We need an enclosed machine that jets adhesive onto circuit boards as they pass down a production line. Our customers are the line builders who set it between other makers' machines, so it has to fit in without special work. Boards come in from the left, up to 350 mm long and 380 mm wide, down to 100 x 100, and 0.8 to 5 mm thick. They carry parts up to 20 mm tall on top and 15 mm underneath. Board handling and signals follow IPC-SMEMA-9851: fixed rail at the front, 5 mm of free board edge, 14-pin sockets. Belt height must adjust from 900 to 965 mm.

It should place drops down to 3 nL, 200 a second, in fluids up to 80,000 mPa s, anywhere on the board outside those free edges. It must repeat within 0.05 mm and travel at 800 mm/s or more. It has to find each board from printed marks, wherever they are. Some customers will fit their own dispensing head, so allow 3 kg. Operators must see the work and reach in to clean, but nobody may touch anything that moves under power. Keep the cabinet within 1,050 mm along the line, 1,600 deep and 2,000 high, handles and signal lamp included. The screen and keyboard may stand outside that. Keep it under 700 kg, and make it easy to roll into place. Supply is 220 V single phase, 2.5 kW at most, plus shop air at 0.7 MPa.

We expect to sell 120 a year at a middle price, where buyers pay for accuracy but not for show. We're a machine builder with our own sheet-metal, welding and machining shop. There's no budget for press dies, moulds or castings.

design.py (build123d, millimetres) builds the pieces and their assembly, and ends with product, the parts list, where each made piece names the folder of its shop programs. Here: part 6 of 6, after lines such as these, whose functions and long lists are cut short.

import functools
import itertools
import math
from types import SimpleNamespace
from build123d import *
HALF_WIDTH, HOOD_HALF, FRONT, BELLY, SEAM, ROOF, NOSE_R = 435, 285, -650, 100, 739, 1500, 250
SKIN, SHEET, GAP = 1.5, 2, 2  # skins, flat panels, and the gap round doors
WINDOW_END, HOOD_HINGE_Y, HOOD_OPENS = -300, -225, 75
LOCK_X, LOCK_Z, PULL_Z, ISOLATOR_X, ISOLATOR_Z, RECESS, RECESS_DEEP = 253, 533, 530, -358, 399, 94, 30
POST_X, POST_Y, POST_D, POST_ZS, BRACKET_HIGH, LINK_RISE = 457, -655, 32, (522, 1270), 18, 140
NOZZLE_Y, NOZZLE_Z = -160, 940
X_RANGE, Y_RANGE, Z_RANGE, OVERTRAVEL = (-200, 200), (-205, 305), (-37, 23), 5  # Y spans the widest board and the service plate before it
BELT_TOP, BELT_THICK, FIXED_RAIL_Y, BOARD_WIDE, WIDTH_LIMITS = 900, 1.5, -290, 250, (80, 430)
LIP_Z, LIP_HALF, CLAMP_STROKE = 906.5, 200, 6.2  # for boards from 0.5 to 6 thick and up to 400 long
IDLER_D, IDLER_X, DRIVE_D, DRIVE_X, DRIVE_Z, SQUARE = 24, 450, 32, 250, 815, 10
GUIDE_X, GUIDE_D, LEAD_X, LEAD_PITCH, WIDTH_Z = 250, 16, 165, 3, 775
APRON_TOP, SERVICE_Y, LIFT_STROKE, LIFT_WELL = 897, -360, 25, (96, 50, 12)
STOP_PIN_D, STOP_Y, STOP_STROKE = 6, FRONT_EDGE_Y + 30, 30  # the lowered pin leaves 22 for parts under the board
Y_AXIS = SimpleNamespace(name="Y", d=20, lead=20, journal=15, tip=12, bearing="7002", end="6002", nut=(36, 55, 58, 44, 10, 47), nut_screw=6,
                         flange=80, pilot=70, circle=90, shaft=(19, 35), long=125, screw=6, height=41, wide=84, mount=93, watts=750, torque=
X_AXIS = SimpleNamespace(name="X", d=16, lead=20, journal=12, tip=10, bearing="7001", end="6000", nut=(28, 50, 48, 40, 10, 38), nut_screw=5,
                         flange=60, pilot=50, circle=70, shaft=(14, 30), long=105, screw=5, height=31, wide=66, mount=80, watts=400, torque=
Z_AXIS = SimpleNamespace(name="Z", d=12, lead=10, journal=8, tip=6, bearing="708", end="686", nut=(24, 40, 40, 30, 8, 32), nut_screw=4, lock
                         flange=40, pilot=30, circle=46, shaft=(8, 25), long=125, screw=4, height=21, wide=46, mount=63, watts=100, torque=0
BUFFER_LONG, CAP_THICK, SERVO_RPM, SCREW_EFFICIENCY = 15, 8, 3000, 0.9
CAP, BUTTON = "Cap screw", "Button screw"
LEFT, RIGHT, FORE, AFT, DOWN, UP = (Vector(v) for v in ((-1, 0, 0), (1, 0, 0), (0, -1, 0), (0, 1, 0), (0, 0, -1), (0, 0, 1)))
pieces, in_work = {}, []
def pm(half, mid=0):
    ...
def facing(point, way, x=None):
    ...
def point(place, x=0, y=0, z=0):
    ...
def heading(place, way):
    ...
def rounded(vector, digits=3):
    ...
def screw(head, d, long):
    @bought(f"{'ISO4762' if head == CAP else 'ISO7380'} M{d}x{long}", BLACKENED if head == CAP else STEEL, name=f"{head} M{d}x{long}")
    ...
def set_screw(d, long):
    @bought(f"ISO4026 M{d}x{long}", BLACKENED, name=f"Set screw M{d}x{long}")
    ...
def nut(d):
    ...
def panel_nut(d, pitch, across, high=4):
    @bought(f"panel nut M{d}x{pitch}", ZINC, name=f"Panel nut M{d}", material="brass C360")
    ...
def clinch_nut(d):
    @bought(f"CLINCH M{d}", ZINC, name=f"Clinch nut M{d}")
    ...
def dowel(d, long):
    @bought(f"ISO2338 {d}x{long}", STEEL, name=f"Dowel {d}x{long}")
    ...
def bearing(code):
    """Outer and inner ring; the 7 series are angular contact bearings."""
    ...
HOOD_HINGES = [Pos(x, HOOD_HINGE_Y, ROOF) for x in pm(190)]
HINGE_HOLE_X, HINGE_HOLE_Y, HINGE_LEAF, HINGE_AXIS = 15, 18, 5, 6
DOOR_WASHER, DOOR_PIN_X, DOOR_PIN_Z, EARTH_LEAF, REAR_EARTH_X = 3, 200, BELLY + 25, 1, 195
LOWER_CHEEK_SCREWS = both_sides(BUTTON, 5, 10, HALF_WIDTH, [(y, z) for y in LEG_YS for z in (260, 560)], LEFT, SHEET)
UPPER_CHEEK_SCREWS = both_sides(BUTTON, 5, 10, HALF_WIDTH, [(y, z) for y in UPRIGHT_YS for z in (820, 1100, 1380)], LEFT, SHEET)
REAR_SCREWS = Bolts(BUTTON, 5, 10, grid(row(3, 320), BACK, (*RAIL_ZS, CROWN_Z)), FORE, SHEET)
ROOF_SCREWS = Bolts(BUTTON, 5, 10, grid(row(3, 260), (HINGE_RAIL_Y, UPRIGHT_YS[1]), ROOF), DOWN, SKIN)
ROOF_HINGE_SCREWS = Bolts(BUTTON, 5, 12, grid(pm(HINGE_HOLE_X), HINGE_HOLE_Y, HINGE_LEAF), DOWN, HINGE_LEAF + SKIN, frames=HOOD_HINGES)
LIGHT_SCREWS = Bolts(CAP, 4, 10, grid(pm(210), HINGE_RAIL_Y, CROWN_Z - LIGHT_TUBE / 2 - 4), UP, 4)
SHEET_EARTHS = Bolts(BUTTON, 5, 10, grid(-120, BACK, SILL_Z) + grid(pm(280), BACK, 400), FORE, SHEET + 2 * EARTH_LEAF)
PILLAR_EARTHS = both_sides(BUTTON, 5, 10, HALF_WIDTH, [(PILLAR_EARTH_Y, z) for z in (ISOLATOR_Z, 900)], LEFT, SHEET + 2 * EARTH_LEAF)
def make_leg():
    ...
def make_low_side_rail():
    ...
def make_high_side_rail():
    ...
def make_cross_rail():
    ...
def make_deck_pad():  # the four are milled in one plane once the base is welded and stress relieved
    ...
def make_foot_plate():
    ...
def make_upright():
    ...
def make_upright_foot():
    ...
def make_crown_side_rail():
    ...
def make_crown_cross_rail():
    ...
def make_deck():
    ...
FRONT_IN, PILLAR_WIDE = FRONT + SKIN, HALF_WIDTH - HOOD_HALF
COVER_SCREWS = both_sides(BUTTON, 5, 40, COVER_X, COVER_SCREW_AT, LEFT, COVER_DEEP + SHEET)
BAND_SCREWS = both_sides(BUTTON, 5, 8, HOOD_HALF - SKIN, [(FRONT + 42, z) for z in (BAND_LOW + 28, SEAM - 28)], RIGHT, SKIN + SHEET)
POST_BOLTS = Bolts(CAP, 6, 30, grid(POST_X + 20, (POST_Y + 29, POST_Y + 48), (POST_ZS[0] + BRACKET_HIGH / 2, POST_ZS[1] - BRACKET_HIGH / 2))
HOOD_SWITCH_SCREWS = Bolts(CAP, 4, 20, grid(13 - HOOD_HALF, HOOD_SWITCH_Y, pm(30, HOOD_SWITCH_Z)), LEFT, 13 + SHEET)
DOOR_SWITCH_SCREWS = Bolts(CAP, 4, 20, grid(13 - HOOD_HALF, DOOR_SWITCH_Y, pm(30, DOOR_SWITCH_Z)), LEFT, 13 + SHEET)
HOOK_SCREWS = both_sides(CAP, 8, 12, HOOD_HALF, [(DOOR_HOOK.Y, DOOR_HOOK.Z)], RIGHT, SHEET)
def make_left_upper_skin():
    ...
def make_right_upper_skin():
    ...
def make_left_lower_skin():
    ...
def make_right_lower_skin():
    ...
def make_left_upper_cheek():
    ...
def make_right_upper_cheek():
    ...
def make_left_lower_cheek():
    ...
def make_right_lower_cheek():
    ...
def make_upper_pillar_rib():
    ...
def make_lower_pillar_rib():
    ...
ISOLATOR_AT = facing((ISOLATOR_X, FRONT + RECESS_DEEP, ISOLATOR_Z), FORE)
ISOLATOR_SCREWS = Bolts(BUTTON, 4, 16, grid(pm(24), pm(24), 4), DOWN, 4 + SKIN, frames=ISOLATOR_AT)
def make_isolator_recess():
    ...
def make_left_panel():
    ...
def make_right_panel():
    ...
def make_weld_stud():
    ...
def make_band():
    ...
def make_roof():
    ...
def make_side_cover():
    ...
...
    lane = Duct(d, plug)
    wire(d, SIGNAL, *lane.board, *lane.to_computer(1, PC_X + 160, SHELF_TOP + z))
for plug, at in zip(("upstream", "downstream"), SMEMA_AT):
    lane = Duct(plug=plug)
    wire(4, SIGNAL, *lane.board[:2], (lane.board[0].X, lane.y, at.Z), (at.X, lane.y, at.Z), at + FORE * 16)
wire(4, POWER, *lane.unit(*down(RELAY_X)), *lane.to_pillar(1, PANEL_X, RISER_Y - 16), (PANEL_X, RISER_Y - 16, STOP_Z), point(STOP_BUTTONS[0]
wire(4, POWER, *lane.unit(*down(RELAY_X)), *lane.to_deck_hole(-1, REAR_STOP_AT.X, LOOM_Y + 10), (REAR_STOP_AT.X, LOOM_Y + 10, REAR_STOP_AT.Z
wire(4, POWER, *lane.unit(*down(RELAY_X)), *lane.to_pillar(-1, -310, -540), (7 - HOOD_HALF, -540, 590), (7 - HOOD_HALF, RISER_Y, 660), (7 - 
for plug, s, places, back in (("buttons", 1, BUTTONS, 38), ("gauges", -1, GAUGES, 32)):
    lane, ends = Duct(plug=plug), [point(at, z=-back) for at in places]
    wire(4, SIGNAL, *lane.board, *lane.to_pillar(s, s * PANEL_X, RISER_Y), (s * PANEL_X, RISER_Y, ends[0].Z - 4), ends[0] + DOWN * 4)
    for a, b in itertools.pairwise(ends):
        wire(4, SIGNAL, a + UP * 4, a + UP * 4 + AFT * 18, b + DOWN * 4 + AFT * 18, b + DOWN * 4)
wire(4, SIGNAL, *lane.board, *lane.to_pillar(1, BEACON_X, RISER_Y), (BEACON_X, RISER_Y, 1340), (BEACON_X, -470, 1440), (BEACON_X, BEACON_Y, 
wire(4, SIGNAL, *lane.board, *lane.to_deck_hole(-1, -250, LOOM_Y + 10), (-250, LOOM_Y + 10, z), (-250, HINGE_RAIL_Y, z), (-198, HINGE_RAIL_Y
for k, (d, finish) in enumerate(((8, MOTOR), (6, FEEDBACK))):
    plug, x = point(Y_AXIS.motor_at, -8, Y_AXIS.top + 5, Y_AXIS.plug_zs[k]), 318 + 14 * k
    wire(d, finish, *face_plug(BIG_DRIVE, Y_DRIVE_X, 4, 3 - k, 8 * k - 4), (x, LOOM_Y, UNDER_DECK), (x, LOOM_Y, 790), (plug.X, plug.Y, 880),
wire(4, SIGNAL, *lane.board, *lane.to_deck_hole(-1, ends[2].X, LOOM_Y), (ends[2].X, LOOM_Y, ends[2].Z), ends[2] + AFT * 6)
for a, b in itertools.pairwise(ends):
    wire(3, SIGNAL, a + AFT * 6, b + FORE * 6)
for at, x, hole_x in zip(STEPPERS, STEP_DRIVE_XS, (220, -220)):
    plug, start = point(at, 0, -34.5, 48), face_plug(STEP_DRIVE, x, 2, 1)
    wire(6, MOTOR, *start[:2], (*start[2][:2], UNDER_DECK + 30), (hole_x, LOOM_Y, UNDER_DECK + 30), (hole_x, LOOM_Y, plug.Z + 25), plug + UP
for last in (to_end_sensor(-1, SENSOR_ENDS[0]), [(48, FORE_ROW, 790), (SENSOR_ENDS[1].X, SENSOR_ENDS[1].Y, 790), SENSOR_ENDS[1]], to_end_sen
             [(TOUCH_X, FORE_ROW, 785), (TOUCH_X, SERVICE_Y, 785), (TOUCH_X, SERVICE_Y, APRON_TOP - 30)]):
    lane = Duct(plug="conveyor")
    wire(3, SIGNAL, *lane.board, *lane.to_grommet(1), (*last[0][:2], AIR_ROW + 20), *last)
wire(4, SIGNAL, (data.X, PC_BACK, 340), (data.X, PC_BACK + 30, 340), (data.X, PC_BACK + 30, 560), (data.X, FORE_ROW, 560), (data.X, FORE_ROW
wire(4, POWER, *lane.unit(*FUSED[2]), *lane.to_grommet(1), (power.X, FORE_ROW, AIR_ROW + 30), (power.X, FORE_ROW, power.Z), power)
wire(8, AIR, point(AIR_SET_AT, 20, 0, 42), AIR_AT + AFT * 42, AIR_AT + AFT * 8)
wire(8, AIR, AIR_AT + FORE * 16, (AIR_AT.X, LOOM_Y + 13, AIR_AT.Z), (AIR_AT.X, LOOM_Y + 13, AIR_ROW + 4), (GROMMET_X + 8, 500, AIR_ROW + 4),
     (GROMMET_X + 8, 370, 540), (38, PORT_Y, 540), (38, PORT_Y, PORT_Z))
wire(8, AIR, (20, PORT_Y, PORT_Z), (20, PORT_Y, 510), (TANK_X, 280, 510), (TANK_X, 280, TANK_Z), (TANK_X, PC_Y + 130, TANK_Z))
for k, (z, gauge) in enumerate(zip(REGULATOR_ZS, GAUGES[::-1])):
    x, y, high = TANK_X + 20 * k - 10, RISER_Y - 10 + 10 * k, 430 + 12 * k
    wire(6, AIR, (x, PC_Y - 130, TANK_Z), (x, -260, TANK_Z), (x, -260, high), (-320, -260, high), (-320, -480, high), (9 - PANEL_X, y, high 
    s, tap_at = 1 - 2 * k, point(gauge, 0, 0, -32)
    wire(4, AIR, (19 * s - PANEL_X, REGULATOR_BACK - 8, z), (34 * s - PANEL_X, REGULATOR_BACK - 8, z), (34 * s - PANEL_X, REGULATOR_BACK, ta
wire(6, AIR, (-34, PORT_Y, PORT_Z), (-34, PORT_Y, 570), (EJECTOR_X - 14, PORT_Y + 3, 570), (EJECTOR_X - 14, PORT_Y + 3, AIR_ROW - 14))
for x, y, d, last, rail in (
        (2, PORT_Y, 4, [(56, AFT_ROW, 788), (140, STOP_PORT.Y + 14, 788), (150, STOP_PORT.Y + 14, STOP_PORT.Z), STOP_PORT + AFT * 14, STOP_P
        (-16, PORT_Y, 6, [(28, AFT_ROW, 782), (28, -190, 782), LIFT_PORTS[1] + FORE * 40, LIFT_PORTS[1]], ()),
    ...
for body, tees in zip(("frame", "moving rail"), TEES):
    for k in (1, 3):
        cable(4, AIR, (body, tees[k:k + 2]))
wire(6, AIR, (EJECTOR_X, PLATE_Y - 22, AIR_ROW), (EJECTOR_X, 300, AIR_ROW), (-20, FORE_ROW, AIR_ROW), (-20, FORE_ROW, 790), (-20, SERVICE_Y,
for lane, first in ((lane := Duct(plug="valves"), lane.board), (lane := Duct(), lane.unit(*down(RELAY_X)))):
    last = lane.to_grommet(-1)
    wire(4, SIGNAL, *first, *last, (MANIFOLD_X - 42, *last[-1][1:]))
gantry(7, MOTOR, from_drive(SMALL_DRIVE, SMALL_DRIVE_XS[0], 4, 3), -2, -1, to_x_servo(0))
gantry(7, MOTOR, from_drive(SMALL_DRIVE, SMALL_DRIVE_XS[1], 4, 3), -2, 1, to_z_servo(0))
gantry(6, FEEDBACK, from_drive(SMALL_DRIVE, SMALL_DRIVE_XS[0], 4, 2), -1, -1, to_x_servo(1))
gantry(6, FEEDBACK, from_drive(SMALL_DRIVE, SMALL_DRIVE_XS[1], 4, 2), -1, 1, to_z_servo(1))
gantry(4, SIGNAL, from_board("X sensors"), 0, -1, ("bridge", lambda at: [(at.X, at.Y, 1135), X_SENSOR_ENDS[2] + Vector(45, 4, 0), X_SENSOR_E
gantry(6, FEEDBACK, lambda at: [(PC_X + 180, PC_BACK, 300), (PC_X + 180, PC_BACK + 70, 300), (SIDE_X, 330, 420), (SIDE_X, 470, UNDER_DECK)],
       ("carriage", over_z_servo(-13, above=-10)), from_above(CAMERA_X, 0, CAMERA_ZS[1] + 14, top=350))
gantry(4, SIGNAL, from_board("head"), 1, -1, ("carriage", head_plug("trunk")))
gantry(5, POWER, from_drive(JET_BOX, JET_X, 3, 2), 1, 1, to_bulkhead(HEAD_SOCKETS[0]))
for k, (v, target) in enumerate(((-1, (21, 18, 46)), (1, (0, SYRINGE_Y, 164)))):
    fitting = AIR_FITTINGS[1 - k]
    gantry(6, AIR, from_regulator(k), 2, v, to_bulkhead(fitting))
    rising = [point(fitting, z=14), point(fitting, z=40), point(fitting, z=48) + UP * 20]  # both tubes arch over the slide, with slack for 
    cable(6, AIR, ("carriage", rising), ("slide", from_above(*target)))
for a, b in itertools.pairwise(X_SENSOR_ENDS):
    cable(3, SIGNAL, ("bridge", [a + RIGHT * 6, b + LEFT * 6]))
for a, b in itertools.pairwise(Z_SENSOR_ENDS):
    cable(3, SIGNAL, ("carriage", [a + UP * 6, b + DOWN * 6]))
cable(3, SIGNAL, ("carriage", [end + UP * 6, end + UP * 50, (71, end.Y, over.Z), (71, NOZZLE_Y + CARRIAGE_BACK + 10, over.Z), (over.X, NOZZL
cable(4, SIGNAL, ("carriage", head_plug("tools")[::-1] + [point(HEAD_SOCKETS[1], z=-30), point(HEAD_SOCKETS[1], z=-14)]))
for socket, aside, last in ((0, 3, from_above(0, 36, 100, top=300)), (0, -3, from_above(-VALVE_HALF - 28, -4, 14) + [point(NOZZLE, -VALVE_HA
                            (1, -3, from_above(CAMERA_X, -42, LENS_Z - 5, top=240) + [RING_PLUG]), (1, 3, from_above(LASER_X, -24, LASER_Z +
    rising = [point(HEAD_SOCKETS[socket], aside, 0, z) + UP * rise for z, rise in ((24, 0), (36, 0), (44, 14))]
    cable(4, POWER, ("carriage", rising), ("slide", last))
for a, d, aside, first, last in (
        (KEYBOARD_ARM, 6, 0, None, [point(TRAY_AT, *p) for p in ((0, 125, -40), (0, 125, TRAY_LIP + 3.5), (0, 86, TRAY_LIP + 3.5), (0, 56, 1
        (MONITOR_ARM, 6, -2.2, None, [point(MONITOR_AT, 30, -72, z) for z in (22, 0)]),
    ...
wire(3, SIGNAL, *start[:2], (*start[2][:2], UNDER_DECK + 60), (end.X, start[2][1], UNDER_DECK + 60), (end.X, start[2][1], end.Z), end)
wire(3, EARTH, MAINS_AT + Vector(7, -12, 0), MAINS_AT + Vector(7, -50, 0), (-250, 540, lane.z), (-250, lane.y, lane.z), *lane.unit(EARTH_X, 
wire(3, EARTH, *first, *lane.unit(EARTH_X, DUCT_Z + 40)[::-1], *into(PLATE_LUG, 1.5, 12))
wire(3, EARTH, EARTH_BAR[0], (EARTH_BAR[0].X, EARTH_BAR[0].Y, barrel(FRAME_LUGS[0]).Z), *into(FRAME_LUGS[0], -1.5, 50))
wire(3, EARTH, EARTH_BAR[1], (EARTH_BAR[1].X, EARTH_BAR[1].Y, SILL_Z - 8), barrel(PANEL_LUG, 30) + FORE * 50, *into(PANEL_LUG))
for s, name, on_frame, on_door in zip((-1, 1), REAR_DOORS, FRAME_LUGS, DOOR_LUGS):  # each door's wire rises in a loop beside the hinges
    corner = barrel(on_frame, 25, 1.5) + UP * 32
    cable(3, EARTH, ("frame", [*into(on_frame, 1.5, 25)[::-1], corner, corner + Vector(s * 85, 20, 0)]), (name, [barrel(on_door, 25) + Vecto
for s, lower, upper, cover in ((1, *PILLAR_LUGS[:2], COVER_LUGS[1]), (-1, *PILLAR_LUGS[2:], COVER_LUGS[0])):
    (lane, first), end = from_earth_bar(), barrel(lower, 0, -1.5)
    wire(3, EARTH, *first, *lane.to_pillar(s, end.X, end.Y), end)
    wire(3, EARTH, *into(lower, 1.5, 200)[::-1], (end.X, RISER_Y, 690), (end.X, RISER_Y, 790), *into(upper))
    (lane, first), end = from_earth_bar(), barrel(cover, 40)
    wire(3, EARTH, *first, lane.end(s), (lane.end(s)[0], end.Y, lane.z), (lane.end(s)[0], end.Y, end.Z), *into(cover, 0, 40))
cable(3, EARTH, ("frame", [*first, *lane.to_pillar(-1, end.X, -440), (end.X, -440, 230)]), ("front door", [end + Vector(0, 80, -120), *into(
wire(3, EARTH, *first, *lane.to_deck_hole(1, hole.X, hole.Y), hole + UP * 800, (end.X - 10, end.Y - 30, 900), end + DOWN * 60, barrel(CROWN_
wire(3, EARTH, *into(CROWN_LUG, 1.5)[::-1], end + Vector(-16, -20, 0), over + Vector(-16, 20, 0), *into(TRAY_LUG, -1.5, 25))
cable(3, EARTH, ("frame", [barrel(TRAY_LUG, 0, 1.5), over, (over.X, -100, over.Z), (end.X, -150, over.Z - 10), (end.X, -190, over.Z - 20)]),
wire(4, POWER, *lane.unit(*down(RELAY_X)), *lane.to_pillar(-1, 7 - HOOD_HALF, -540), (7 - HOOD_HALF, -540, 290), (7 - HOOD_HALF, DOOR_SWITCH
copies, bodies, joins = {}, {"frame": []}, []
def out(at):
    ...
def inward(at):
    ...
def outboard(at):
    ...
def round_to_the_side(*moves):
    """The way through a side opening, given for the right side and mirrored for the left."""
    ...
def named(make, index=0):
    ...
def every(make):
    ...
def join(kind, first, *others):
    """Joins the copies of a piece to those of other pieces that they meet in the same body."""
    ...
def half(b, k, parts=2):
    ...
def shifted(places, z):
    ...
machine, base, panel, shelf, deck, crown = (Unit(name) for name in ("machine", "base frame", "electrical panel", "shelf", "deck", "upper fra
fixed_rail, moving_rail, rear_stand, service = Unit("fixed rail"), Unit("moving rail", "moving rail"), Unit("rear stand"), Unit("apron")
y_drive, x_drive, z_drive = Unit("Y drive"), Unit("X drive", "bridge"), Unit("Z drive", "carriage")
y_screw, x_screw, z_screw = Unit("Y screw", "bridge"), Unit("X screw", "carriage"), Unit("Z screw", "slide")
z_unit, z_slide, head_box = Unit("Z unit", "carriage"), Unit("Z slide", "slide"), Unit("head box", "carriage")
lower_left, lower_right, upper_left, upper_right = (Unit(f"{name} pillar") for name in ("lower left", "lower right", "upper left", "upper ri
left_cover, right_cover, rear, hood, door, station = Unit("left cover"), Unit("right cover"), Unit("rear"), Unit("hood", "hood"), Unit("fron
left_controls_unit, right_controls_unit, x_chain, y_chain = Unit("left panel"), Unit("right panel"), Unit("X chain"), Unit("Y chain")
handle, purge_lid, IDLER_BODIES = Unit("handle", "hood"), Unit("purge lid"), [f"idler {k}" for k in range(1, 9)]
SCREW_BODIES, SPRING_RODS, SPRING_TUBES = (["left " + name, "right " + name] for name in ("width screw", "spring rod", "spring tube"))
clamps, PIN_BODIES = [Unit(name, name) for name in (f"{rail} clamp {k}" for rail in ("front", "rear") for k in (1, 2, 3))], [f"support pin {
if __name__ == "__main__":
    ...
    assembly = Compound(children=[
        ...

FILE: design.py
        *y_chain.put(make_moving_chain_end, only=[1], body="bridge", in_place="opened"),  # Moving chain end
        *machine.take(y_chain, [FORE * 150, UP * 30, LEFT * 110, FORE * 500]).screws(Y_CHAIN.foot_screws, travel=45),  # Button screw M4x12
        *machine.nyloc_nuts(Y_CHAIN.foot_screws),  # Nylon-insert nut M4
        *machine.screws(Y_CHAIN.head_screws, travel=55, body="bridge"),  # Button screw M4x16
        *machine.nyloc_nuts(Y_CHAIN.head_screws, body="bridge"),  # Nylon-insert nut M4
        *machine.put(make_cable_tie, body=["frame"] * len(RISER_TIES) + ["bridge"] * len(MAST_TIE_ZS), in_place="tied"),  # Cable tie
        *machine.put(make_work_light, DOWN),  # Work light
        *machine.screws(LIGHT_SCREWS),  # Cap screw M4x10
        # Pillars
        *lower_left.put(make_left_lower_skin),  # Left lower skin
        *lower_left.put(make_isolator_recess, AFT),  # Isolator recess
        *lower_left.put(make_left_lower_cheek, LEFT),  # Left lower cheek
        *lower_left.put(make_lower_pillar_rib, RIGHT, only=[0]),  # Lower pillar rib

        *lower_left.clinch_nuts(COVER_SCREWS, slice(6, None, 2)),  # Clinch nut M5
        *lower_left.clinch_nuts(BAND_SCREWS, half(BAND_SCREWS, 1)),  # Clinch nut M5
        *lower_left.screws(PILLAR_EARTHS, half(PILLAR_EARTHS, 2, 4)),  # Button screw M5x10
        *lower_left.put(make_earth_lock_washer, RIGHT, at=[PILLAR_LUGS[2]]),  # Earth lock washer
        *lower_left.put(make_earth_lug, RIGHT, at=[PILLAR_LUGS[2]]),  # Earth lug
        *lower_left.nuts(PILLAR_EARTHS, half(PILLAR_EARTHS, 2, 4)),  # Nut M5
        *lower_left.screws(HOOK_SCREWS, half(HOOK_SCREWS, 1)),  # Cap screw M8x12
        *lower_left.nuts(HOOK_SCREWS, half(HOOK_SCREWS, 1)),  # Nut M8
        *lower_left.put(make_guard_switch, RIGHT, only=[1]),  # Guard switch
        *lower_left.screws(DOOR_SWITCH_SCREWS),  # Cap screw M4x20
        *lower_left.nyloc_nuts(DOOR_SWITCH_SCREWS),  # Nylon-insert nut M4
        *lower_left.put(make_isolator_switch, AFT),  # Isolator switch
        *lower_left.put(make_isolator_plate, FORE),  # Isolator plate
        *lower_left.screws(ISOLATOR_SCREWS),  # Button screw M4x16
        *lower_left.put(make_isolator_knob, FORE, body="isolator knob"),  # Isolator knob
        *lower_right.put(make_right_lower_skin),  # Right lower skin
        *lower_right.put(make_right_lower_cheek, RIGHT),  # Right lower cheek
        *lower_right.put(make_lower_pillar_rib, LEFT, only=[1]),  # Lower pillar rib
        *lower_right.clinch_nuts(COVER_SCREWS, slice(0, 6, 2)),  # Clinch nut M5
        *lower_right.clinch_nuts(BAND_SCREWS, half(BAND_SCREWS, 0)),  # Clinch nut M5
        *lower_right.clinch_nuts(POST_BOLTS, slice(0, None, 2)),  # Clinch nut M6
        *lower_right.screws(PILLAR_EARTHS, half(PILLAR_EARTHS, 0, 4)),  # Button screw M5x10
        *lower_right.put(make_earth_lock_washer, LEFT, at=[PILLAR_LUGS[0]]),  # Earth lock washer
        *lower_right.put(make_earth_lug, LEFT, at=[PILLAR_LUGS[0]]),  # Earth lug
        *lower_right.nuts(PILLAR_EARTHS, half(PILLAR_EARTHS, 0, 4)),  # Nut M5
        *lower_right.screws(HOOK_SCREWS, half(HOOK_SCREWS, 0)),  # Cap screw M8x12
        *lower_right.nuts(HOOK_SCREWS, half(HOOK_SCREWS, 0)),  # Nut M8
        *lower_right.put(make_cable_gland, out, only=[1]),  # Cable gland
        *lower_right.panel_nuts(GLANDS[1:2], SHEET, (20, 1.5, 24)),  # Panel nut M20
        *machine.take(lower_left, LEFT, 200).take(lower_right, RIGHT, 200).screws(LOWER_CHEEK_SCREWS),  # Button screw M5x10
        *upper_left.put(make_left_upper_skin),  # Left upper skin
        *upper_left.put(make_left_upper_cheek, LEFT),  # Left upper cheek
        *upper_left.put(make_upper_pillar_rib, RIGHT, only=[0]),  # Upper pillar rib
        *upper_left.put(make_spring_pin, out, only=[0]),  # Spring pin
        *upper_left.clinch_nuts(COVER_SCREWS, slice(7, None, 2)),  # Clinch nut M5
        *upper_left.screws(PILLAR_EARTHS, half(PILLAR_EARTHS, 3, 4)),  # Button screw M5x10
        *upper_left.put(make_earth_lock_washer, RIGHT, at=[PILLAR_LUGS[3]]),  # Earth lock washer
        *upper_left.put(make_earth_lug, RIGHT, at=[PILLAR_LUGS[3]]),  # Earth lug
        *upper_left.nuts(PILLAR_EARTHS, half(PILLAR_EARTHS, 3, 4)),  # Nut M5
        *left_controls_unit.put(make_left_panel),  # Left panel
        *left_controls_unit.small(make_weld_stud, make_weld_stud.at[:4]),  # Weld stud
        *upper_left.take(left_controls_unit, FORE, 30).small(nut(4), shifted(make_weld_stud.at[:4], SKIN)),  # Nut M4
        *upper_left.put(make_guard_switch, RIGHT, only=[0]),  # Guard switch
        *upper_left.screws(HOOD_SWITCH_SCREWS),  # Cap screw M4x20
        *upper_left.nyloc_nuts(HOOD_SWITCH_SCREWS),  # Nylon-insert nut M4
        *upper_left.put(make_pressure_switch, FORE),  # Pressure switch
        *upper_left.put(make_pressure_display, together=True),  # Pressure display
        *upper_left.put(make_regulator, AFT),  # Regulator
        *upper_left.put(make_regulator_nut, FORE, 60),  # Regulator nut
        *upper_right.put(make_right_upper_skin),  # Right upper skin
        *upper_right.put(make_right_upper_cheek, RIGHT),  # Right upper cheek
        *upper_right.put(make_upper_pillar_rib, LEFT, only=[1]),  # Upper pillar rib
        *upper_right.put(make_spring_pin, out, only=[1]),  # Spring pin
        *upper_right.clinch_nuts(COVER_SCREWS, slice(1, 6, 2)),  # Clinch nut M5
        *upper_right.clinch_nuts(POST_BOLTS, slice(1, None, 2)),  # Clinch nut M6
        *upper_right.screws(PILLAR_EARTHS, half(PILLAR_EARTHS, 1, 4)),  # Button screw M5x10
        *upper_right.put(make_earth_lock_washer, LEFT, at=[PILLAR_LUGS[1]]),  # Earth lock washer
        *upper_right.put(make_earth_lug, LEFT, at=[PILLAR_LUGS[1]]),  # Earth lug
        *upper_right.nuts(PILLAR_EARTHS, half(PILLAR_EARTHS, 1, 4)),  # Nut M5
        *right_controls_unit.put(make_right_panel),  # Right panel
        *right_controls_unit.small(make_weld_stud, make_weld_stud.at[4:]),  # Weld stud
        *upper_right.take(right_controls_unit, FORE, 30).small(nut(4), shifted(make_weld_stud.at[4:], SKIN)),  # Nut M4
        *upper_right.put(make_push_button, FORE),  # Push button
        *upper_right.put(make_stop_button, FORE, only=[0]),  # Stop button
        *upper_right.put(make_stop_mushroom, only=[0], body="front stop button", together=True),  # Stop mushroom
        *upper_right.panel_nuts(BUTTONS + STOP_BUTTONS[:1], PANEL_GRIP),  # Panel nut M22
        *upper_right.put(make_cable_gland, out, only=[2]),  # Cable gland
        *upper_right.panel_nuts(GLANDS[2:], SHEET, (20, 1.5, 24)),  # Panel nut M20
        *machine.take(upper_left, LEFT, 200).take(upper_right, RIGHT, 200).screws(UPPER_CHEEK_SCREWS),  # Button screw M5x10
        *machine.put(make_beacon_stem, UP, 30),  # Beacon stem
        *machine.put(make_beacon_lamp, together=True),  # Beacon lamp
        *machine.put(make_beacon_lens, together=True),  # Beacon lens
        *machine.put(make_beacon_cap, together=True),  # Beacon cap
        *machine.put(make_beacon_washer, [DOWN * 100, LEFT * 200, FORE * 400]),  # Beacon washer
        *machine.panel_nuts([BEACON_AT], SKIN + BEACON_WASHER),  # Panel nut M22
        *machine.put(make_band, FORE),  # Band
        *machine.put(screw(BUTTON, 5, 8), lambda at: [out(at) * 16, DOWN * 150, FORE * 300], at=BAND_SCREWS.at),  # Button screw M5x8
        *machine.put(make_hood_bumper),  # Hood bumper
        *machine.put(make_roof),  # Roof
        *machine.screws(ROOF_SCREWS),  # Button screw M5x10
        # Rear
        *rear.put(make_rear_panel),  # Rear panel
        *rear.put(make_door_keeper, FORE),  # Door keeper
        *rear.put(make_filter_regulator, AFT),  # Filter regulator
        *rear.screws(AIR_SET_SCREWS),  # Button screw M4x12
        *rear.nyloc_nuts(AIR_SET_SCREWS),  # Nylon-insert nut M4
        *rear.put(make_cable_gland, out, only=[0]),  # Cable gland
        *rear.panel_nuts(GLANDS[:1], SHEET, (20, 1.5, 24)),  # Panel nut M20
        *rear.put(make_air_inlet, AFT),  # Air inlet
        *rear.put(make_smema_socket, AFT),  # SMEMA socket
        *rear.put(make_stop_button, AFT, only=[1]),  # Stop button
        *rear.put(make_stop_mushroom, only=[1], body="rear stop button", together=True),  # Stop mushroom
        *rear.panel_nuts(make_air_inlet.at + make_smema_socket.at + STOP_BUTTONS[1:], SHEET),  # Panel nut M22
        *rear.put(make_rear_door, AFT, body=REAR_DOORS),  # Rear door
        *rear.put(make_fixed_hinge_leaf, AFT, at=REAR_HINGES),  # Fixed hinge leaf
        *rear.put(make_moving_hinge_leaf, at=REAR_HINGES, body=sorted(REAR_DOORS * 2), together=True),  # Moving hinge leaf
        *rear.screws(REAR_HINGE_SCREWS, body=[name for door_body in sorted(REAR_DOORS * 2) for name in (door_body, "frame") * 2]),  # Button screw M5x14
        *rear.nuts(REAR_HINGE_SCREWS, body=[name for door_body in sorted(REAR_DOORS * 2) for name in (door_body, "frame") * 2]),  # Nut M5
        *rear.put(make_fan, FORE, body=REAR_DOORS),  # Fan
        *rear.screws(FAN_SCREWS, body=sorted(REAR_DOORS * 4)),  # Button screw M4x12
        *rear.screws(SHEET_EARTHS, body=["frame"] + REAR_DOORS),  # Button screw M5x10
        *rear.put(make_earth_lock_washer, FORE, at=[PANEL_LUG] + DOOR_LUGS, body=["frame"] + REAR_DOORS),  # Earth lock washer
        *rear.put(make_earth_lug, FORE, at=[PANEL_LUG] + DOOR_LUGS, body=["frame"] + REAR_DOORS),  # Earth lug
        *rear.nuts(SHEET_EARTHS, body=["frame"] + REAR_DOORS),  # Nut M5
        *rear.put(make_lock_body, AFT, only=[2, 3], body=REAR_DOORS),  # Lock body
        *rear.put(make_lock_plug, only=[2, 3], body=["lock 3", "lock 4"], together=True),  # Lock plug
        *rear.small(panel_nut(22, 1, 27), shifted(LOCKS[2:], SHEET), body=REAR_DOORS, travel=35),  # Panel nut M22
        *rear.put(make_lock_cam, FORE, only=[2, 3], body=["lock 3", "lock 4"]),  # Lock cam
        *rear.screws(CAM_SCREWS, half(CAM_SCREWS, 1), body=["lock 3", "lock 4"]),  # Button screw M4x10
        *machine.take(rear, AFT, 100).screws(REAR_SCREWS),  # Button screw M5x10
        # Hood
        *hood.put(make_hood_skin),  # Hood skin
        *hood.put(make_hood_rib, outboard),  # Hood rib
        *hood.put(make_hood_header, DOWN),  # Hood header
        *hood.put(make_press_stud, LEFT, only=[0, 1]),  # Press stud
        *hood.put(make_spring_pin, out, only=[2, 3]),  # Spring pin
        *hood.put(make_earth_stud, out, only=[1]),  # Earth stud
        *hood.put(make_earth_lock_washer, out, at=[STUD_LUGS[1]]),  # Earth lock washer
        *hood.put(make_earth_lug, out, at=[STUD_LUGS[1]]),  # Earth lug
        *hood.put(nut(5), out, at=shifted([STUD_LUGS[1]], 2 * EARTH_LEAF)),  # Nut M5
        *hood.put(make_window, (FORE + UP).normalized(), 60),  # Window
        *hood.screws(WINDOW_SCREWS),  # Button screw M4x12
        *hood.nyloc_nuts(WINDOW_SCREWS),  # Nylon-insert nut M4
        *handle.put(make_handle_bar),  # Handle bar
        *handle.put(make_handle_post, AFT),  # Handle post
        *handle.screws(HANDLE_BAR_SCREWS),  # Cap screw M5x35
        *hood.take(handle, FORE, 60).screws(HANDLE_SCREWS),  # Button screw M5x16
        *hood.nyloc_nuts(HANDLE_SCREWS),  # Nylon-insert nut M5
        *hood.put(make_guard_magnet, RIGHT, only=[0]),  # Guard magnet
        *hood.nyloc_nuts(HOOD_MAGNET_STUDS),  # Nylon-insert nut M4
        *hood.put(make_fixed_hinge_leaf, at=HOOD_HINGES, body="frame"),  # Fixed hinge leaf
        *hood.put(make_moving_hinge_leaf, at=HOOD_HINGES, together=True),  # Moving hinge leaf
        *hood.screws(HOOD_HINGE_SCREWS),  # Button screw M5x14
        *machine.take(hood, (FORE + UP).normalized(), 300).screws(ROOF_HINGE_SCREWS),  # Button screw M5x12
        # The springs come extended and are clipped on with the hood open
        *machine.put(make_gas_spring_rod, lambda at: [RIGHT * (-230 - at.position.X), DOWN * 125, AFT * 345, LEFT * 300], body=SPRING_RODS),  # Gas spring rod
        *machine.put(make_gas_spring_tube, body=SPRING_TUBES, together=True),  # Gas spring tube
        *machine.put(make_spring_clip, lambda at: heading(at, LEFT), 12, body=["frame", "frame", "hood", "hood"]),  # Spring clip
        # Front door and side covers
        *door.put(make_front_door),  # Front door
        *door.put(make_door_rib, outboard),  # Door rib
        *door.put(make_press_stud, LEFT, only=[2, 3]),  # Press stud
        *door.put(make_guard_magnet, RIGHT, only=[1]),  # Guard magnet
        *door.nyloc_nuts(DOOR_MAGNET_STUDS),  # Nylon-insert nut M4
        *door.put(make_earth_stud, out, only=[0]),  # Earth stud
        *door.put(make_earth_lock_washer, out, at=[STUD_LUGS[0]]),  # Earth lock washer
        *door.put(make_earth_lug, out, at=[STUD_LUGS[0]]),  # Earth lug
        *door.put(nut(5), out, at=shifted([STUD_LUGS[0]], 2 * EARTH_LEAF)),  # Nut M5
        *door.put(make_door_pull, FORE),  # Door pull
        *door.small(nut(4), [facing((x, FRONT_IN, PULL_Z), AFT) for x in pm(PULL_STUD_X)]),  # Nut M4
        *door.put(make_lock_body, FORE, only=[0, 1]),  # Lock body
        *door.put(make_lock_plug, only=[0, 1], body=["lock 1", "lock 2"], together=True),  # Lock plug
        *door.small(panel_nut(22, 1, 27), shifted(LOCKS[:2], SKIN), travel=35),  # Panel nut M22
        # The cams are screwed on at the bench, and the door is hung with them turned open
        *machine.take(door, DOOR_WAY, 330).put(make_lock_cam, round_to_the_side((0, 3.1, 0), (-30, 0, 0), (0, 400, 0), (300, 0, 0)), only=[0, 1], body=["lock 1", "lock 2"]),  # Lock cam
        *machine.put(screw(BUTTON, 4, 10), round_to_the_side((0, 400, 0), (300, 0, 0)), at=CAM_SCREWS.at[:2], body=["lock 1", "lock 2"]),  # Button screw M4x10
        *left_cover.put(make_side_cover, only=[0]),  # Side cover
        *left_cover.put(make_cover_spacer, RIGHT, at=make_cover_spacer.at[:6]),  # Cover spacer
        *left_cover.put(make_cover_rim, RIGHT, only=[0, 1]),  # Cover rim
        *left_cover.put(make_cover_stiffener, RIGHT, only=[0, 1]),  # Cover stiffener
        *left_cover.put(make_port_tunnel, RIGHT, only=[0]),  # Port tunnel
        *left_cover.put(make_earth_stud, out, only=[2]),  # Earth stud
        *left_cover.put(make_earth_lock_washer, out, at=[STUD_LUGS[2]]),  # Earth lock washer
        *left_cover.put(make_earth_lug, out, at=[STUD_LUGS[2]]),  # Earth lug
        *left_cover.put(nut(5), out, at=shifted([STUD_LUGS[2]], 2 * EARTH_LEAF)),  # Nut M5
        *right_cover.put(make_side_cover, only=[1]),  # Side cover
        *right_cover.put(make_cover_spacer, LEFT, at=make_cover_spacer.at[6:]),  # Cover spacer
        *right_cover.put(make_cover_rim, LEFT, only=[2, 3]),  # Cover rim
        *right_cover.put(make_cover_stiffener, LEFT, only=[2, 3]),  # Cover stiffener
        *right_cover.put(make_port_tunnel, LEFT, only=[1]),  # Port tunnel
        *right_cover.put(make_earth_stud, out, only=[3]),  # Earth stud
        *right_cover.put(make_earth_lock_washer, out, at=[STUD_LUGS[3]]),  # Earth lock washer
        *right_cover.put(make_earth_lug, out, at=[STUD_LUGS[3]]),  # Earth lug
        *right_cover.put(nut(5), out, at=shifted([STUD_LUGS[3]], 2 * EARTH_LEAF)),  # Nut M5
        *machine.take(left_cover, LEFT, 200).take(right_cover, RIGHT, 200).screws(COVER_SCREWS),  # Button screw M5x40
        # Operator station
        *station.put(make_lower_post_bracket),  # Lower post bracket
        *station.put(make_post, UP, 30),  # Post
        *station.put(KEYBOARD_ARM.base, UP, 760),  # Keyboard arm base
        *station.put(KEYBOARD_ARM.clip, together=True),  # Keyboard arm clip
        *station.put(KEYBOARD_ARM.arm_link, body="keyboard link", together=True),  # Keyboard arm link
        *station.put(KEYBOARD_ARM.cover, body="keyboard link", together=True),  # Keyboard arm cover
        *station.put(make_keyboard_arm_head, body="keyboard", together=True),  # Keyboard arm head
        *station.put(make_keyboard_arm_plate, body="keyboard", together=True),  # Keyboard arm plate
        *station.put(MONITOR_ARM.base, UP, 200),  # Monitor arm base
        *station.put(MONITOR_ARM.clip, together=True),  # Monitor arm clip
        *station.put(MONITOR_ARM.arm_link, body="monitor link", together=True),  # Monitor arm link
        *station.put(MONITOR_ARM.cover, body="monitor link", together=True),  # Monitor arm cover
        *station.put(make_monitor_arm_head, body="monitor", together=True),  # Monitor arm head
        *station.put(make_upper_post_bracket),  # Upper post bracket
        *station.small(set_screw(5, 5), [KEYBOARD_ARM.set_screw_at, MONITOR_ARM.set_screw_at] + [POST * facing((0, -21, z), FORE) for z in (POST_ZS[0] + 11.5, POST_ZS[1] - 11.5)]),  # Set screw M5x5
        *machine.take(station, RIGHT, 60).screws(POST_BOLTS),  # Cap screw M6x30
        *machine.put(make_keyboard_tray, body="keyboard"),  # Keyboard tray
        *machine.screws(TRAY_SCREWS, body="keyboard"),  # Button screw M4x8
        *machine.put(make_keyboard, body="keyboard"),  # Keyboard
        *machine.put(make_monitor, FORE, body="monitor"),  # Monitor
        *machine.put(make_screen, body="monitor", together=True),  # Screen
        *machine.screws(MONITOR_SCREWS, body="monitor"),  # Button screw M4x10
        *machine.put(make_work_board, LEFT, 620, body="board"),  # Work board
    ])

    # Welds: MIG on the frames, TIG on the sheet metal, studs by capacitor discharge
    join("weld", make_leg, make_low_side_rail, make_high_side_rail, make_cross_rail, make_deck_pad, make_foot_plate)
    join("weld", make_foot_plate, make_cross_rail)
    join("weld", make_upright, make_upright_foot, make_crown_side_rail, make_crown_cross_rail)
    join("weld", make_crown_side_rail, make_crown_cross_rail)
    join("weld", make_left_upper_skin, make_left_upper_cheek, make_upper_pillar_rib)
    join("weld", make_right_upper_skin, make_right_upper_cheek, make_upper_pillar_rib)
    join("weld", make_left_lower_skin, make_left_lower_cheek, make_lower_pillar_rib, make_isolator_recess)
    join("weld", make_right_lower_skin, make_right_lower_cheek, make_lower_pillar_rib)
    join("weld", make_spring_pin, make_upper_pillar_rib, make_hood_rib)
    join("weld", make_weld_stud, make_left_panel, make_right_panel)
    join("weld", make_earth_stud, make_front_door, make_hood_skin, make_side_cover)
    join("weld", make_side_cover, make_cover_rim, make_cover_spacer, make_cover_stiffener, make_port_tunnel)
    join("weld", make_hood_skin, make_hood_rib, make_hood_header)
    join("weld", make_hood_header, make_hood_rib)
    join("weld", make_front_door, make_door_rib)
    join("weld", make_rear_panel, make_door_keeper)
    # Clinch nuts, studs, dowels and bearings; the screws of gantry and conveyor go in with medium thread locker
    join("press", clinch_nut(5), make_left_upper_cheek, make_right_upper_cheek, make_left_lower_cheek, make_right_lower_cheek, make_lower_pillar_rib, make_shelf, make_electrical_plate)
    join("press", make_electrical_plate, clinch_nut(3), clinch_nut(4))
    join("press", make_press_stud, make_hood_rib, make_door_rib)
    join("press", clinch_nut(6), make_right_upper_cheek, make_right_lower_cheek)
    join("press", dowel(8, 20), make_deck)
    join("press", dowel(6, 16), make_beam_post, make_left_saddle, make_right_saddle)
    join("press", dowel(6, 20), make_right_beam, make_deck)
    join("press", dowel(5, 16), make_carriage)
    join("press", dowel(5, 12), make_bridge)
    join("press", dowel(4, 10), make_z_base, make_rear_stand)
    for a, cap, end in ((Y_AXIS, make_y_bearing_cap, make_y_end_block), (X_AXIS, make_x_bearing_cap, make_x_end_block), (Z_AXIS, make_z_bearing_cap, make_z_end_block)):
        join("press", a.ball_screw, bearing(a.bearing)[1], bearing(a.end)[1])
        join("snap", a.end_clip, a.ball_screw)
        join("clamp", a.disc_coupling, a.ball_screw, a.rotor)
        join("glue", a.buffer, cap, end)
    join("press", bearing(Z_AXIS.end)[0], make_z_end_block)
    join("press", bearing("625")[0], make_idler)
    join("press", bearing("608")[0], make_front_stand, make_rear_stand)
    join("press", bearing("608")[1], make_width_screw, make_square_shaft)
    join("press", bearing("6804")[0], make_front_stand, make_right_slider)
    join("press", bearing("6804")[1], make_drive_pulley)
    join("clamp", make_stepper_coupling, make_stepper_rotor, make_square_shaft, make_width_screw)
    join("snap", make_din_rail, make_breaker, make_contactor, make_safety_relay, make_monitor_supply, make_fuse_block, make_terminal_strip)
    join("snap", make_grommet, make_electrical_plate)
    join("snap", make_head_grommet, make_head_box)
    join("snap", make_pressure_switch, make_left_upper_skin)
    join("snap", make_spring_clip, make_spring_pin)
    join("snap", make_hub_clip, make_drive_pulley)
    join("snap", make_purge_boot, make_purge_lid)
    join("glue", make_pressure_display, make_pressure_switch)
    join("glue", make_hood_bumper, make_band)
    join("glue", make_calibration_pad, make_service_plate)
    join("glue", make_pin_magnet, make_support_pin)
    join("tie", make_cable_tie, make_riser_strip, make_mast_strip)
    join("rests", make_purge_cup, make_service_plate)
    join("rests", make_purge_liner, make_purge_cup)
    join("rests", make_purge_lid, make_purge_cup)
    join("rests", make_keyboard, make_keyboard_tray)

    def joint(name, kind, on, moves, at, way, limits=None, **words):
        return {"name": name, "type": kind, "on": on, "moves": moves, "at": rounded(at), "axis": rounded(way, 6), **({"range": list(limits)} if limits else {}), **words}

    def spins(name, on, at, way=None, limits=None, **words):
        return joint(name, "hinge", on, name, at.position, way or out(at), limits, **words)

    def stop(name, at, first, second):
        return {"joint": name, "at": at, "between": [first, second]}

    def traverse(*places, speed=450):
        """Moves of the gantry through (X, Y) places. The chains roll along, and two links in each bend take up the difference."""
        for a, b in zip(places, places[1:]):
            parts = math.ceil(math.dist(a, b) / (2 * CHAIN_PITCH))
            for n in range(1, parts + 1):
                move = {name: round(u + (v - u) * n / parts, 1) for name, u, v in zip("XY", a, b)}
                for c in (X_CHAIN, Y_CHAIN):
                    move |= {name: round(now - drawn, 2) for k, (name, now, drawn) in enumerate(zip(c.bodies, chain_turns(move[c.name]), chain_turns())) if k not in (5, 6)}
                yield {"move": move, "seconds": round(math.dist(a, b) / parts / speed, 2), "steady": True}

    PURGE, BEAD = (CUP_X, SERVICE_Y - NOZZLE_Y), ((-35, -110), (185, -110), (185, 110))
    AXES = ((Y_AXIS, "frame", "bridge"), (X_AXIS, "bridge", "carriage"), (Z_AXIS, "carriage", "slide"))
    BELT_DRIVE, BOARD_OUT, BELT_A_TURN = DRIVE_PULLEYS[0], 620, round(math.pi * (DRIVE_D + BELT_THICK))
    joints = [
        *(joint(a.name, "slide", on, moves, a.nut_at.position, out(a.at), a.travel) for a, on, moves in AXES),
        *(spins(f"{a.name} screw", on, a.at) for a, on, _ in AXES),
        *(joint(name, "hinge", on, name, at.position, heading(at, FORE), (-turn, CHAIN_LIMIT - turn), limp=True)
          for c in (Y_CHAIN, X_CHAIN) for name, on, at, turn in zip(c.bodies, [c.on] + c.bodies, c.links, chain_turns())),
        joint("width", "slide", "frame", "moving rail", GUIDE_BUSHES[0].position, AFT, WIDTH_RANGE),
        *(spins(name, "frame", at) for name, at in zip(SCREW_BODIES, LEAD_SCREWS)),
        joint("belt", "hinge", "frame", "belt shaft", BELT_DRIVE.position, AFT),
        joint("sliding pulley", "slide", "belt shaft", "sliding pulley", DRIVE_PULLEYS[1].position, AFT, WIDTH_RANGE),
        *(spins(name, "frame" if k < 4 else "moving rail", at, AFT) for k, (name, at) in enumerate(zip(IDLER_BODIES, IDLERS))),
        joint("stop pin", "slide", "frame", "stop pin", STOP_AT.position, UP, (-STOP_STROKE, 0)),
        joint("lift", "slide", "frame", "lift table", LIFT_AT.position, UP, (0, LIFT_STROKE)),
        *(joint(clamp.body, "slide", rail.body, clamp.body, at.position, UP, (0, CLAMP_STROKE)) for clamp, rail, at in zip(clamps, [fixed_rail] * 3 + [moving_rail] * 3, CLAMP_CYLINDERS)),
        joint("board", "slide", clamps[2].body, "board", make_work_board.at[0].position, RIGHT, (0, BOARD_OUT), loose=True, after={"stop pin": -STOP_STROKE}),  # it lies on both belts and rises with them
        *(joint(name, "slide", "lift table", name, at.position, UP, (0, 10), loose=True) for name, at in zip(PIN_BODIES, SUPPORT_PINS)),

        joint("hood", "hinge", "frame", "hood", HOOD_PIVOT, LEFT, (0, HOOD_OPENS), holds_by="load"),  # its weight keeps it shut, 12 N at the handle; from 12 degrees the gas springs lift it to the end of their stroke and hold it with 15 N
        *(spins(name, "frame", at, RIGHT) for name, at in zip(SPRING_RODS, SPRINGS)),
        *(joint(tube, "slide", rod, tube, at.position, SPRING_WAY, (0, SPRING_TRAVEL)) for rod, tube, at in zip(SPRING_RODS, SPRING_TUBES, SPRINGS)),
        joint("front door", "slide", "frame", "front door", (0, FRONT, LOCK_Z), DOOR_WAY, (0, 330), comes_out=True, holds_by="hand", after={"lock 1": 90, "lock 2": 90}),
        *(joint(name, "hinge", "frame", name, point(at, z=HINGE_AXIS), heading(at, LEFT), (0, 150), holds_by="hand", after={f"lock {k}": 90}) for k, name, at in zip((3, 4), REAR_DOORS, REAR_HINGES[::2])),
        *(spins(f"lock {k + 1}", on, at, None, (0, 90), holds_by=[named(make_lock_plug, n), named(make_lock_body, n)]) for k, (on, at, n) in enumerate(zip(["front door"] * 2 + REAR_DOORS, LOCKS, (2, 3, 0, 1)))),
        spins("isolator knob", "frame", ISOLATOR_AT, None, (0, 90), holds_by=[named(make_isolator_knob), named(make_isolator_switch)]),
        *(joint(name, "slide", "frame", name, at.position, inward(at), (0, STOP_PUSH), holds_by=[named(make_stop_mushroom, k), named(make_stop_button, k)])
          for k, (name, at) in enumerate(zip(("front stop button", "rear stop button"), STOP_BUTTONS))),
        *(spins(f"{a.name.lower()} link", "frame", a.elbow, UP, a.elbow_range, holds_by=[named(a.arm_link), named(a.base)]) for a in (KEYBOARD_ARM, MONITOR_ARM)),
        *(spins(a.name.lower(), f"{a.name.lower()} link", a.wrist, UP, a.wrist_range, holds_by=[named(head), named(a.arm_link)])
          for a, head in ((KEYBOARD_ARM, make_keyboard_arm_head), (MONITOR_ARM, make_monitor_arm_head))),
    ]

    product = {
        "name": "Enclosed inline jet dispensing robot",
        "yearly": 120,
        "pieces": pieces,
        "bodies": bodies,
        "joins": joins,
        "joints": joints,
        "stops": [
            stop("width", WIDTH_RANGE[0], named(make_guide_bush), named(make_width_collar, 0)),
            stop("width", WIDTH_RANGE[1], named(make_guide_bush), named(make_width_collar, 1)),
            *(stop(clamp.body, at, named(make_clamp_bar, k), named(make_shoulder_screw, 2 * k)) for k, clamp in enumerate(clamps) for at in (0, CLAMP_STROKE)),
            stop("hood", 0, named(make_hood_skin), named(make_hood_bumper)),
            stop("hood", HOOD_OPENS, named(make_gas_spring_rod), named(make_gas_spring_tube)),
        ],
        "loops": [
            *({"between": [c.bodies[-1], c.moves], "at": rounded(c.head.position), "axis": rounded(heading(c.head, FORE))} for c in (Y_CHAIN, X_CHAIN)),
            {"between": ["sliding pulley", "moving rail"], "at": rounded(point(DRIVE_PULLEYS[1], z=HUB_CLIP_Z + 3.5)), "axis": rounded(AFT)},
            *({"between": [tube, "hood"], "at": rounded(point(at, z=SPRING_SHUT)), "axis": rounded(RIGHT)} for tube, at in zip(SPRING_TUBES, SPRINGS)),
        ],
        "couples": [
            *({"follows": f"{a.name} screw", "drive": a.name, "ratio": -360 / a.lead, "between": [named(a.ball_screw), named(a.ball_nut)], "unit": True} for a, _, _ in AXES),
            {"follows": SCREW_BODIES[0], "drive": "width", "ratio": -360 / LEAD_PITCH, "between": [named(make_width_screw), named(make_width_nut)], "unit": True},
            {"follows": SCREW_BODIES[1], "drive": SCREW_BODIES[0], "between": every(make_timing_pulley)[::-1], "belt": named(make_timing_belt)},
            *({"follows": name, "drive": "belt", "between": [named(make_idler, k), named(make_drive_pulley, k // 4)], "belt": named(make_edge_belt, k // 4), "crossed": k % 4 > 1} for k, name in enumerate(IDLER_BODIES)),
        ],
        "bends": [[named(make_edge_belt, k // 3), named(make_clamp_bar, k)] for k in range(len(clamps))],
        "drives": [
            *({"joint": a.name, "by": [named(a.stator), named(a.rotor)], "rated": a.thrust, "peak": 3 * a.thrust, "speed": a.lead * SERVO_RPM / 60, "brake": a is Z_AXIS} for a, _, _ in AXES),
            {"joint": "belt", "by": [named(make_stepper_stator), named(make_stepper_rotor)], "rated": 0.8, "peak": 1.2, "speed": 1030},
            {"joint": "width", "by": [named(make_stepper_stator, 1), named(make_stepper_rotor, 1)], "rated": 500, "peak": 750, "speed": 20},
            {"joint": "stop pin", "by": [named(make_stop_cylinder), named(make_stop_pin)], "rated": 33, "peak": 48, "speed": 100},
            {"joint": "lift", "by": [named(make_lift_cylinder), named(make_lift_ram)], "rated": 157, "peak": 220, "speed": 100},
            *({"joint": clamp.body, "by": [named(make_clamp_cylinder, k), named(make_clamp_rod, k)], "rated": 33, "peak": 48, "speed": 50} for k, clamp in enumerate(clamps)),
        ],
        "tools": [{"on": named(make_jet_valve), "at": rounded(NOZZLE.position), "payload_kg": 3}],
        # Rails: 220 V 16 A from the mains through isolator, C16 breaker with 30 mA trip and filter; 24 V 15 A and 12 V 5 A from their supplies, through the fuse block;
        #   air at 0.7 MPa from the filter regulator. Fuses: steppers 6.3 A, jet controller 4, safety relay 2, I/O board 2, brake 1, fans 1; on 12 V, monitor 2.5 and scale 1.
        # Y servo (15 A peak), X and Z servos (9 A peak): 220 V drives behind two contactors; orange 1.5 mm2 motor leads, dark grey encoder leads. The Z lead also
        #   carries the 24 V 0.3 A brake, switched by its drive. X goes through the Y chain, Z through both chains.
        # Belt and width steppers (2.8 A): 24 V 4.2 A drivers behind the same two contactors, orange leads through the deck; the width's home sensor goes to its driver.
        #   All drivers hang on the motion card's bus.
        # Earth: from the mains cord to the electrical plate and the earth bar, and from there to both frames, Y tray, all four pillars, rear panel, side covers, hood and all doors.
        # Both stop buttons and the switches of hood and front door: two channels of the safety relay, which drops the contactors, and so all five motors, and the air dump valve; the Z brake
        #   then closes. The relay picks up again only on the reset button, and only if the mirror contacts show both contactors open.
        # Nine axis sensors, three board sensors, touch sensor, five buttons, two pressure switches, SMEMA: opto inputs of the I/O board, grey leads.
        # Beacon, work light, and the valves for stop pin, lift with clamps, and vacuum: opto-coupled, fused MOSFET outputs of the I/O board, 0.5 A each at most.
        #   SMEMA outputs: its two relays' floating contacts. Ring light: its opto outputs.
        # Z sensors, height sensor and ring light: head board, on the grey head lead. Jet valve and heater (2.5 A): jet controller, black lead.
        # Camera (3 W over Ethernet) and keyboard: the computer. Monitor (1.7 A) and scale: a lead to the computer and a 12 V lead each. Two fans (0.25 A each): 24 V.
        "cables": cables,
        "order": machine.steps,
        "show": [
            {"move": {"hood": HOOD_OPENS}, "seconds": 1},
            {"move": {clamp.body: CLAMP_SHUT for clamp in clamps} | {"lift": LIFT_STROKE}, "seconds": 0.4},
            *traverse((0, 0), PURGE),
            {"move": {"Z": SERVICE_TOP + BOOT_TOP - NOZZLE_Z}, "seconds": 0.3},
            {"move": {"Z": Z_RANGE[1]}, "seconds": 0.3},
            *traverse(PURGE, BEAD[0]),
            {"move": {"Z": LIP_Z + 2.5 - NOZZLE_Z}, "seconds": 0.3},
            *traverse(*BEAD),
            {"move": {"Z": 0}, "seconds": 0.3},
            {"move": {clamp.body: 0 for clamp in clamps} | {"lift": 0, "stop pin": -STOP_STROKE}, "seconds": 0.3},
            {"move": {"belt": 3 * 360, "board": 3 * BELT_A_TURN}, "seconds": 1.1, "steady": True},
        ],
        "spec": {
            "grams": 650000, "volts": 220, "watts": 2500,
            "hot": {named(make_jet_valve): 80, named(make_jet_solenoid): 50, named(make_jet_controller): 45},
            "loads": [{"on": named(make_valve_holder), "newtons": 30, "way": rounded(DOWN)}, {"on": named(make_keyboard_tray), "newtons": 50, "way": rounded(DOWN)}],
            "flows": [{"of": "adhesive", "bar": 3, "in": rounded(point(NOZZLE, 0, SYRINGE_Y, 160)), "out": rounded(point(NOZZLE, z=1)), "bore": 1}],
            "mates": [[named(make_monitor_arm_head), "VESA 100"]],
        },
    }
